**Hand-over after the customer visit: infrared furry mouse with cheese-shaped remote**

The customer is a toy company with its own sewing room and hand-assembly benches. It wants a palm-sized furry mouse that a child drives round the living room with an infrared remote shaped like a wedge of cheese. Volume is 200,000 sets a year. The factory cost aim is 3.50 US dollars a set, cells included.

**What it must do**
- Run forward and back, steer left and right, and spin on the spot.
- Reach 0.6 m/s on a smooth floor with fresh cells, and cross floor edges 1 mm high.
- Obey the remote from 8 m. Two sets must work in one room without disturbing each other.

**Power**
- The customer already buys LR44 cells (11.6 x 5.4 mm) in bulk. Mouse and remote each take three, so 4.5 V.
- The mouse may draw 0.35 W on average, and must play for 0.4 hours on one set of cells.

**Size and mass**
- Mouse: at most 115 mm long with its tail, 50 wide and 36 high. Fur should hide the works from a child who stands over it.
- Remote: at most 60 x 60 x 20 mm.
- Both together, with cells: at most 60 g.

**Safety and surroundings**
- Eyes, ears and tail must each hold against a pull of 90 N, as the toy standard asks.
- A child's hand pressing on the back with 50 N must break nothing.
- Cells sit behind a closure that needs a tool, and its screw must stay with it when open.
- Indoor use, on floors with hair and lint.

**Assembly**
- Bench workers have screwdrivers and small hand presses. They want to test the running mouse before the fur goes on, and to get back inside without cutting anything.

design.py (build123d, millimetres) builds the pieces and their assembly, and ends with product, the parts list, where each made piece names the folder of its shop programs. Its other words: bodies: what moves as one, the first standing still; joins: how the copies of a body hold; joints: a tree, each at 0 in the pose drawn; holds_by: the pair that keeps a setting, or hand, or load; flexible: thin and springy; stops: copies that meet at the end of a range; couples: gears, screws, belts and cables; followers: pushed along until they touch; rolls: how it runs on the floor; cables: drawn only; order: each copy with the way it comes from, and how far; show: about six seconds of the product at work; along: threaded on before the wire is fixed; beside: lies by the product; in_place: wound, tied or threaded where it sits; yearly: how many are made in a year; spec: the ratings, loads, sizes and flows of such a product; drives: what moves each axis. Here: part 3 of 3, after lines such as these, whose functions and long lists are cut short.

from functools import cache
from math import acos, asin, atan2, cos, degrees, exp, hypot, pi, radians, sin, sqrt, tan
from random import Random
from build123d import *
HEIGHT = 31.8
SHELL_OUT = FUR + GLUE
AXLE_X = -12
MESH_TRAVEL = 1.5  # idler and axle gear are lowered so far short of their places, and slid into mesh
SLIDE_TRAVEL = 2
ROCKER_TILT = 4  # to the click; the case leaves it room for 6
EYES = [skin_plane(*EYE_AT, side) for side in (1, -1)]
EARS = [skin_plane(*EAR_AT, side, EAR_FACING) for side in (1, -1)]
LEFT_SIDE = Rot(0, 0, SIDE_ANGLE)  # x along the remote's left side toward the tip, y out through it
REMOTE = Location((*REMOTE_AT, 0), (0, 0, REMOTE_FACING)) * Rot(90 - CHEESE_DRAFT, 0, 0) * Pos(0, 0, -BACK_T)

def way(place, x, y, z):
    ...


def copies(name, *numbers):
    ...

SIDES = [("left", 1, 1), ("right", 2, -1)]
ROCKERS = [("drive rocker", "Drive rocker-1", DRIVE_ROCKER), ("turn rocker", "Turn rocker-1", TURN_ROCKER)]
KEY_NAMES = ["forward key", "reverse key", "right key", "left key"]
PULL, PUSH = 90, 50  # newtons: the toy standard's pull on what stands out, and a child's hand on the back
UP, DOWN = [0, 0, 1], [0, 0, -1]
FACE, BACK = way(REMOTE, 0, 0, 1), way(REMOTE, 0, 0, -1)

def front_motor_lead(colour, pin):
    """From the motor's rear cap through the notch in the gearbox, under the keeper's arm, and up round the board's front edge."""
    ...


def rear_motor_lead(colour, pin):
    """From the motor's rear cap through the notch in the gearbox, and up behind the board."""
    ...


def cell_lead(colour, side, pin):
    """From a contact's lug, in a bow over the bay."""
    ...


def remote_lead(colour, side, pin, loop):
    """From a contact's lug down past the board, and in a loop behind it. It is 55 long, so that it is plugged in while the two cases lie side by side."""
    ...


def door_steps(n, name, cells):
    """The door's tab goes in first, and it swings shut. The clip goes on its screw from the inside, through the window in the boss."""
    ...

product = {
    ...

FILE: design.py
    "followers": [{"joint": name, "between": [f"Key button-{n + 1}", ROCKERS[n // 2][1]], "toward": -1} for n, name in enumerate(KEY_NAMES)],
    "stops": [
        *[{"joint": "power slide", "at": at, "between": ["Power knob-1", "Chassis-1"]} for at in (0, SLIDE_TRAVEL)],
        *[{"joint": "channel slide", "at": at, "between": ["Channel knob-1", "Top case-1"]} for at in (0, SLIDE_TRAVEL)],
    ],
    # 2.7 mN m an amp at the motor, 15.1 to 1 at 70 %: rated at 25 mA, peak at the 82 mA that fresh cells of 4 ohms each give with both motors stalled.
    # The controller holds the speed to 0.6 m/s.
    "drives": [{"joint": f"{side} wheel", "by": [f"Motor can-{n}", f"Motor shaft-{n}"], "rated": 0.0007, "peak": 0.0023, "speed": 4300} for side, n, _ in SIDES],
    "rolls": {"along": [1, 0, 0], "wheels": [["left wheel", "Tyre-1"], ["right wheel", "Tyre-2"], ["roller", "Roller-1"]]},
    "beside": ["Bottom case-1"],
    # Mouse: motor rail with 47 uF, 4.5 V from three LR44 of 3 to 9 ohms each, by J1; the power switch breaks plus. It gives 90 mA mean and 0.17 A with
    # both motors stalled, and sags to 2.5 V and less. The bridges U2 and U4 (1.8 A, motor rail from 0 V, logic from 1.8 V) feed the left wheel's motor
    # by J2 and the right wheel's by J3. Logic rail, 2 mA, from the motor rail through D1 into 100 uF: U1 rests the bridges for 3 ms in 20, in which it
    # refills; it keeps 2.1 V with both motors stalled on cells of 1.1 V and 8 ohms. It feeds U1 (from 1.8 V) and the infrared receiver U3 (from 2 V).
    # U1 stops both motors 0.2 s after the last command, and keeps to the first channel that it hears after switching on.
    # Remote: one rail, 4.5 V from three LR44, by J1; pulses of 100 mA at most, 33 mA mean in a burst, about 1 uA asleep on either channel.
    # Lamp and emitter lie behind 470 and 33 ohms. In both, a transistor blocks cells put in backwards.
    # Motors and contacts come to the line with their leads and plugs on.
    "cables": [
        cell_lead("red", -1, 0), cell_lead("black", 1, 2),
        front_motor_lead("red", 0), front_motor_lead("blue", 1), rear_motor_lead("red", 0), rear_motor_lead("blue", 1),
        remote_lead("red", 1, 0, [((12, 15.6, 6.6), (-0.3, 1, -0.3)), ((9.4, 19, 6.6), (-0.7, 1, 0)), ((4.6, 26, 7.4), (-1, 0.4, 0)), ((-4.6, 26, 4.8), DOWN),
                                  ((2, 25.8, 2.2), (1, 0, 0)), ((9.6, 23.2, 2.6), (1, -0.2, 0))]),
        remote_lead("black", -1, 2, [((-12.6, 18.6, 3.6), (0.2, 1, -0.2)), ((-6.6, 30.6, 3), (0.4, 1, 0)), ((-5.2, 33, 5.4), UP), ((-4.4, 30.4, 7.8), (0.3, -1, 0)), ((0, 28.2, 7), (1, 0, -0.4)),
                                     ((8.8, 26.4, 2.6), (1, -0.6, 0))]),
    ],
    "order": [
        {"put": ["Chassis-1"]},
        {"put": ["Roller-1"], "from": DOWN, "travel": 8},
        {"put": ["Pin-3"], "from": [0, 1, 0], "travel": 16},
        {"put": [*copies("Cell contact", 1, 2), "Door nut-1", "Power knob-1", "Tail-1"], "from": UP, "travel": 18},
        *[step for side, n, s in SIDES for step in (
            {"group": f"{side} motor", "steps": [{"put": [f"Motor can-{n}", f"Motor shaft-{n}"]}, {"put": [f"Pinion-{n}"], "from": [0, s, 0], "travel": 5}]},
            {"put": [f"@{side} motor"], "from": UP, "travel": 12},
            {"put": [f"Idler-{n}"], "path": [[-s * MESH_TRAVEL, 0, 0], [0, 0, 14]]},
            {"put": [f"Pin-{n}"], "from": [0, s, 0], "travel": 12},
            {"put": [f"Axle gear-{n}"], "path": [[-s * MESH_TRAVEL, 0, 0], [0, 0, 16]]},
            {"group": f"{side} wheel", "steps": [
                {"put": [f"Half axle-{n}"]}, {"put": [f"Hub-{n}"], "from": [0, s, 0], "travel": 6}, {"put": [f"Tyre-{n}"], "from": [0, s, 0], "travel": 6}]},
            {"put": [f"@{side} wheel"], "from": [0, s, 0], "travel": 14})],  # the forked finger that holds the gear backs it against the press
        {"group": "gear cover", "steps": [{"put": ["Gear cover-1"]}, {"put": copies("Motor pad", 1, 2), "from": DOWN, "travel": 10}]},
        {"put": ["@gear cover"], "from": UP, "travel": 14},
        {"put": ["Screw-1"], "from": UP, "travel": 12},
        {"group": "mouse board", "steps": [
            {"put": ["Mouse board-1"]},
            {"put": ["Cell socket-1", *copies("Motor socket", 1, 2)], "from": UP, "travel": 5},
            {"put": ["Power switch-1", "Power lever-1"], "from": DOWN, "travel": 5}]},
        {"put": ["@mouse board"], "from": UP, "travel": 20},
        {"put": ["Screw-2"], "from": UP, "travel": 12},
        {"put": ["Cell plug-1", *copies("Motor plug", 1, 2)], "from": UP, "travel": 4},
        *door_steps(1, "Cell door-1", (1, 2, 3)),
        {"group": "fur", "steps": [{"put": ["Fur cover-1"]}, {"put": ["Nose-1"], "in_place": "threaded"}]},
        {"group": "body", "steps": [
            {"put": ["Shell-1"]},
            {"put": ["@fur"], "from": UP, "travel": 36},
            *[{"put": [f"{name}-{n}"], "from": list(plane.z_dir), "travel": 10} for name, planes in (("Eye", EYES), ("Ear", EARS)) for n, plane in enumerate(planes, 1)]]},
        {"put": ["@body"], "from": UP, "travel": 28},
        {"put": copies("Screw", 3, 4, 5, 6), "from": DOWN, "travel": 10},
        {"group": "remote board", "steps": [
            {"put": ["Remote board-1"]},
            *[{"put": [f"Key switch-{n}", f"Key button-{n}"], "from": FACE, "travel": 5} for n in (1, 2, 3, 4)],
            {"put": ["Lamp-1"], "from": FACE, "travel": 6},
            {"put": ["Emitter-1", "Cell socket-2"], "from": BACK, "travel": 6},
            {"put": ["Channel switch-1", "Channel lever-1"], "from": BACK, "travel": 6}]},
        {"group": "bottom case", "steps": [
            {"put": ["Bottom case-1"]},
            {"put": [*copies("Cell contact", 3, 4), "Door nut-2"], "from": FACE, "travel": 18},
            *door_steps(2, "Remote door-1", (4, 5, 6))]},
        {"group": "remote", "steps": [
            {"put": ["Top case-1"]},
            {"put": ["Drive rocker-1", "Turn rocker-1"], "from": BACK, "travel": 20},
            {"put": ["Channel knob-1"], "path": [way(REMOTE * LEFT_SIDE, 0, -3, 0), way(REMOTE, 0, 0, -12)]},
            {"put": ["@remote board"], "from": BACK, "travel": 20},
            {"put": ["Cell plug-2"], "from": BACK, "travel": 10},
            {"put": ["@bottom case"], "from": BACK, "travel": 18},
            {"put": copies("Screw", 7, 8, 9), "from": BACK, "travel": 18}]},
        {"put": ["@remote"], "from": UP, "travel": 40},
    ],
    "show": [
        {"move": {"power slide": SLIDE_TRAVEL}, "seconds": 0.4},
        {"move": {"drive rocker": ROCKER_TILT}, "light": True, "seconds": 0.3},
        {"move": {"roll": 100}, "seconds": 1.8},
        {"move": {"drive rocker": -ROCKER_TILT}, "seconds": 0.4},
        {"move": {"roll": 0}, "seconds": 1.8},
        {"move": {"drive rocker": 0, "turn rocker": ROCKER_TILT}, "seconds": 0.5},
        {"move": {"turn rocker": -ROCKER_TILT}, "seconds": 0.5},
        {"move": {"turn rocker": 0}, "seconds": 0.3},
    ],
    "spec": {"grams": 46, "volts": 4.5, "watts": 0.35, "run_hours": 0.4, "loads": [
        *[{"on": f"{name}-1", "newtons": PULL, "way": list(planes[0].z_dir)} for name, planes in (("Eye", EYES), ("Ear", EARS))],
        {"on": "Tail-1", "newtons": PULL, "way": [-1, 0, 0]},
        {"on": "Shell-1", "newtons": PUSH, "way": DOWN, "at": [AXLE_X, 0, HEIGHT - SHELL_OUT]}]},
}
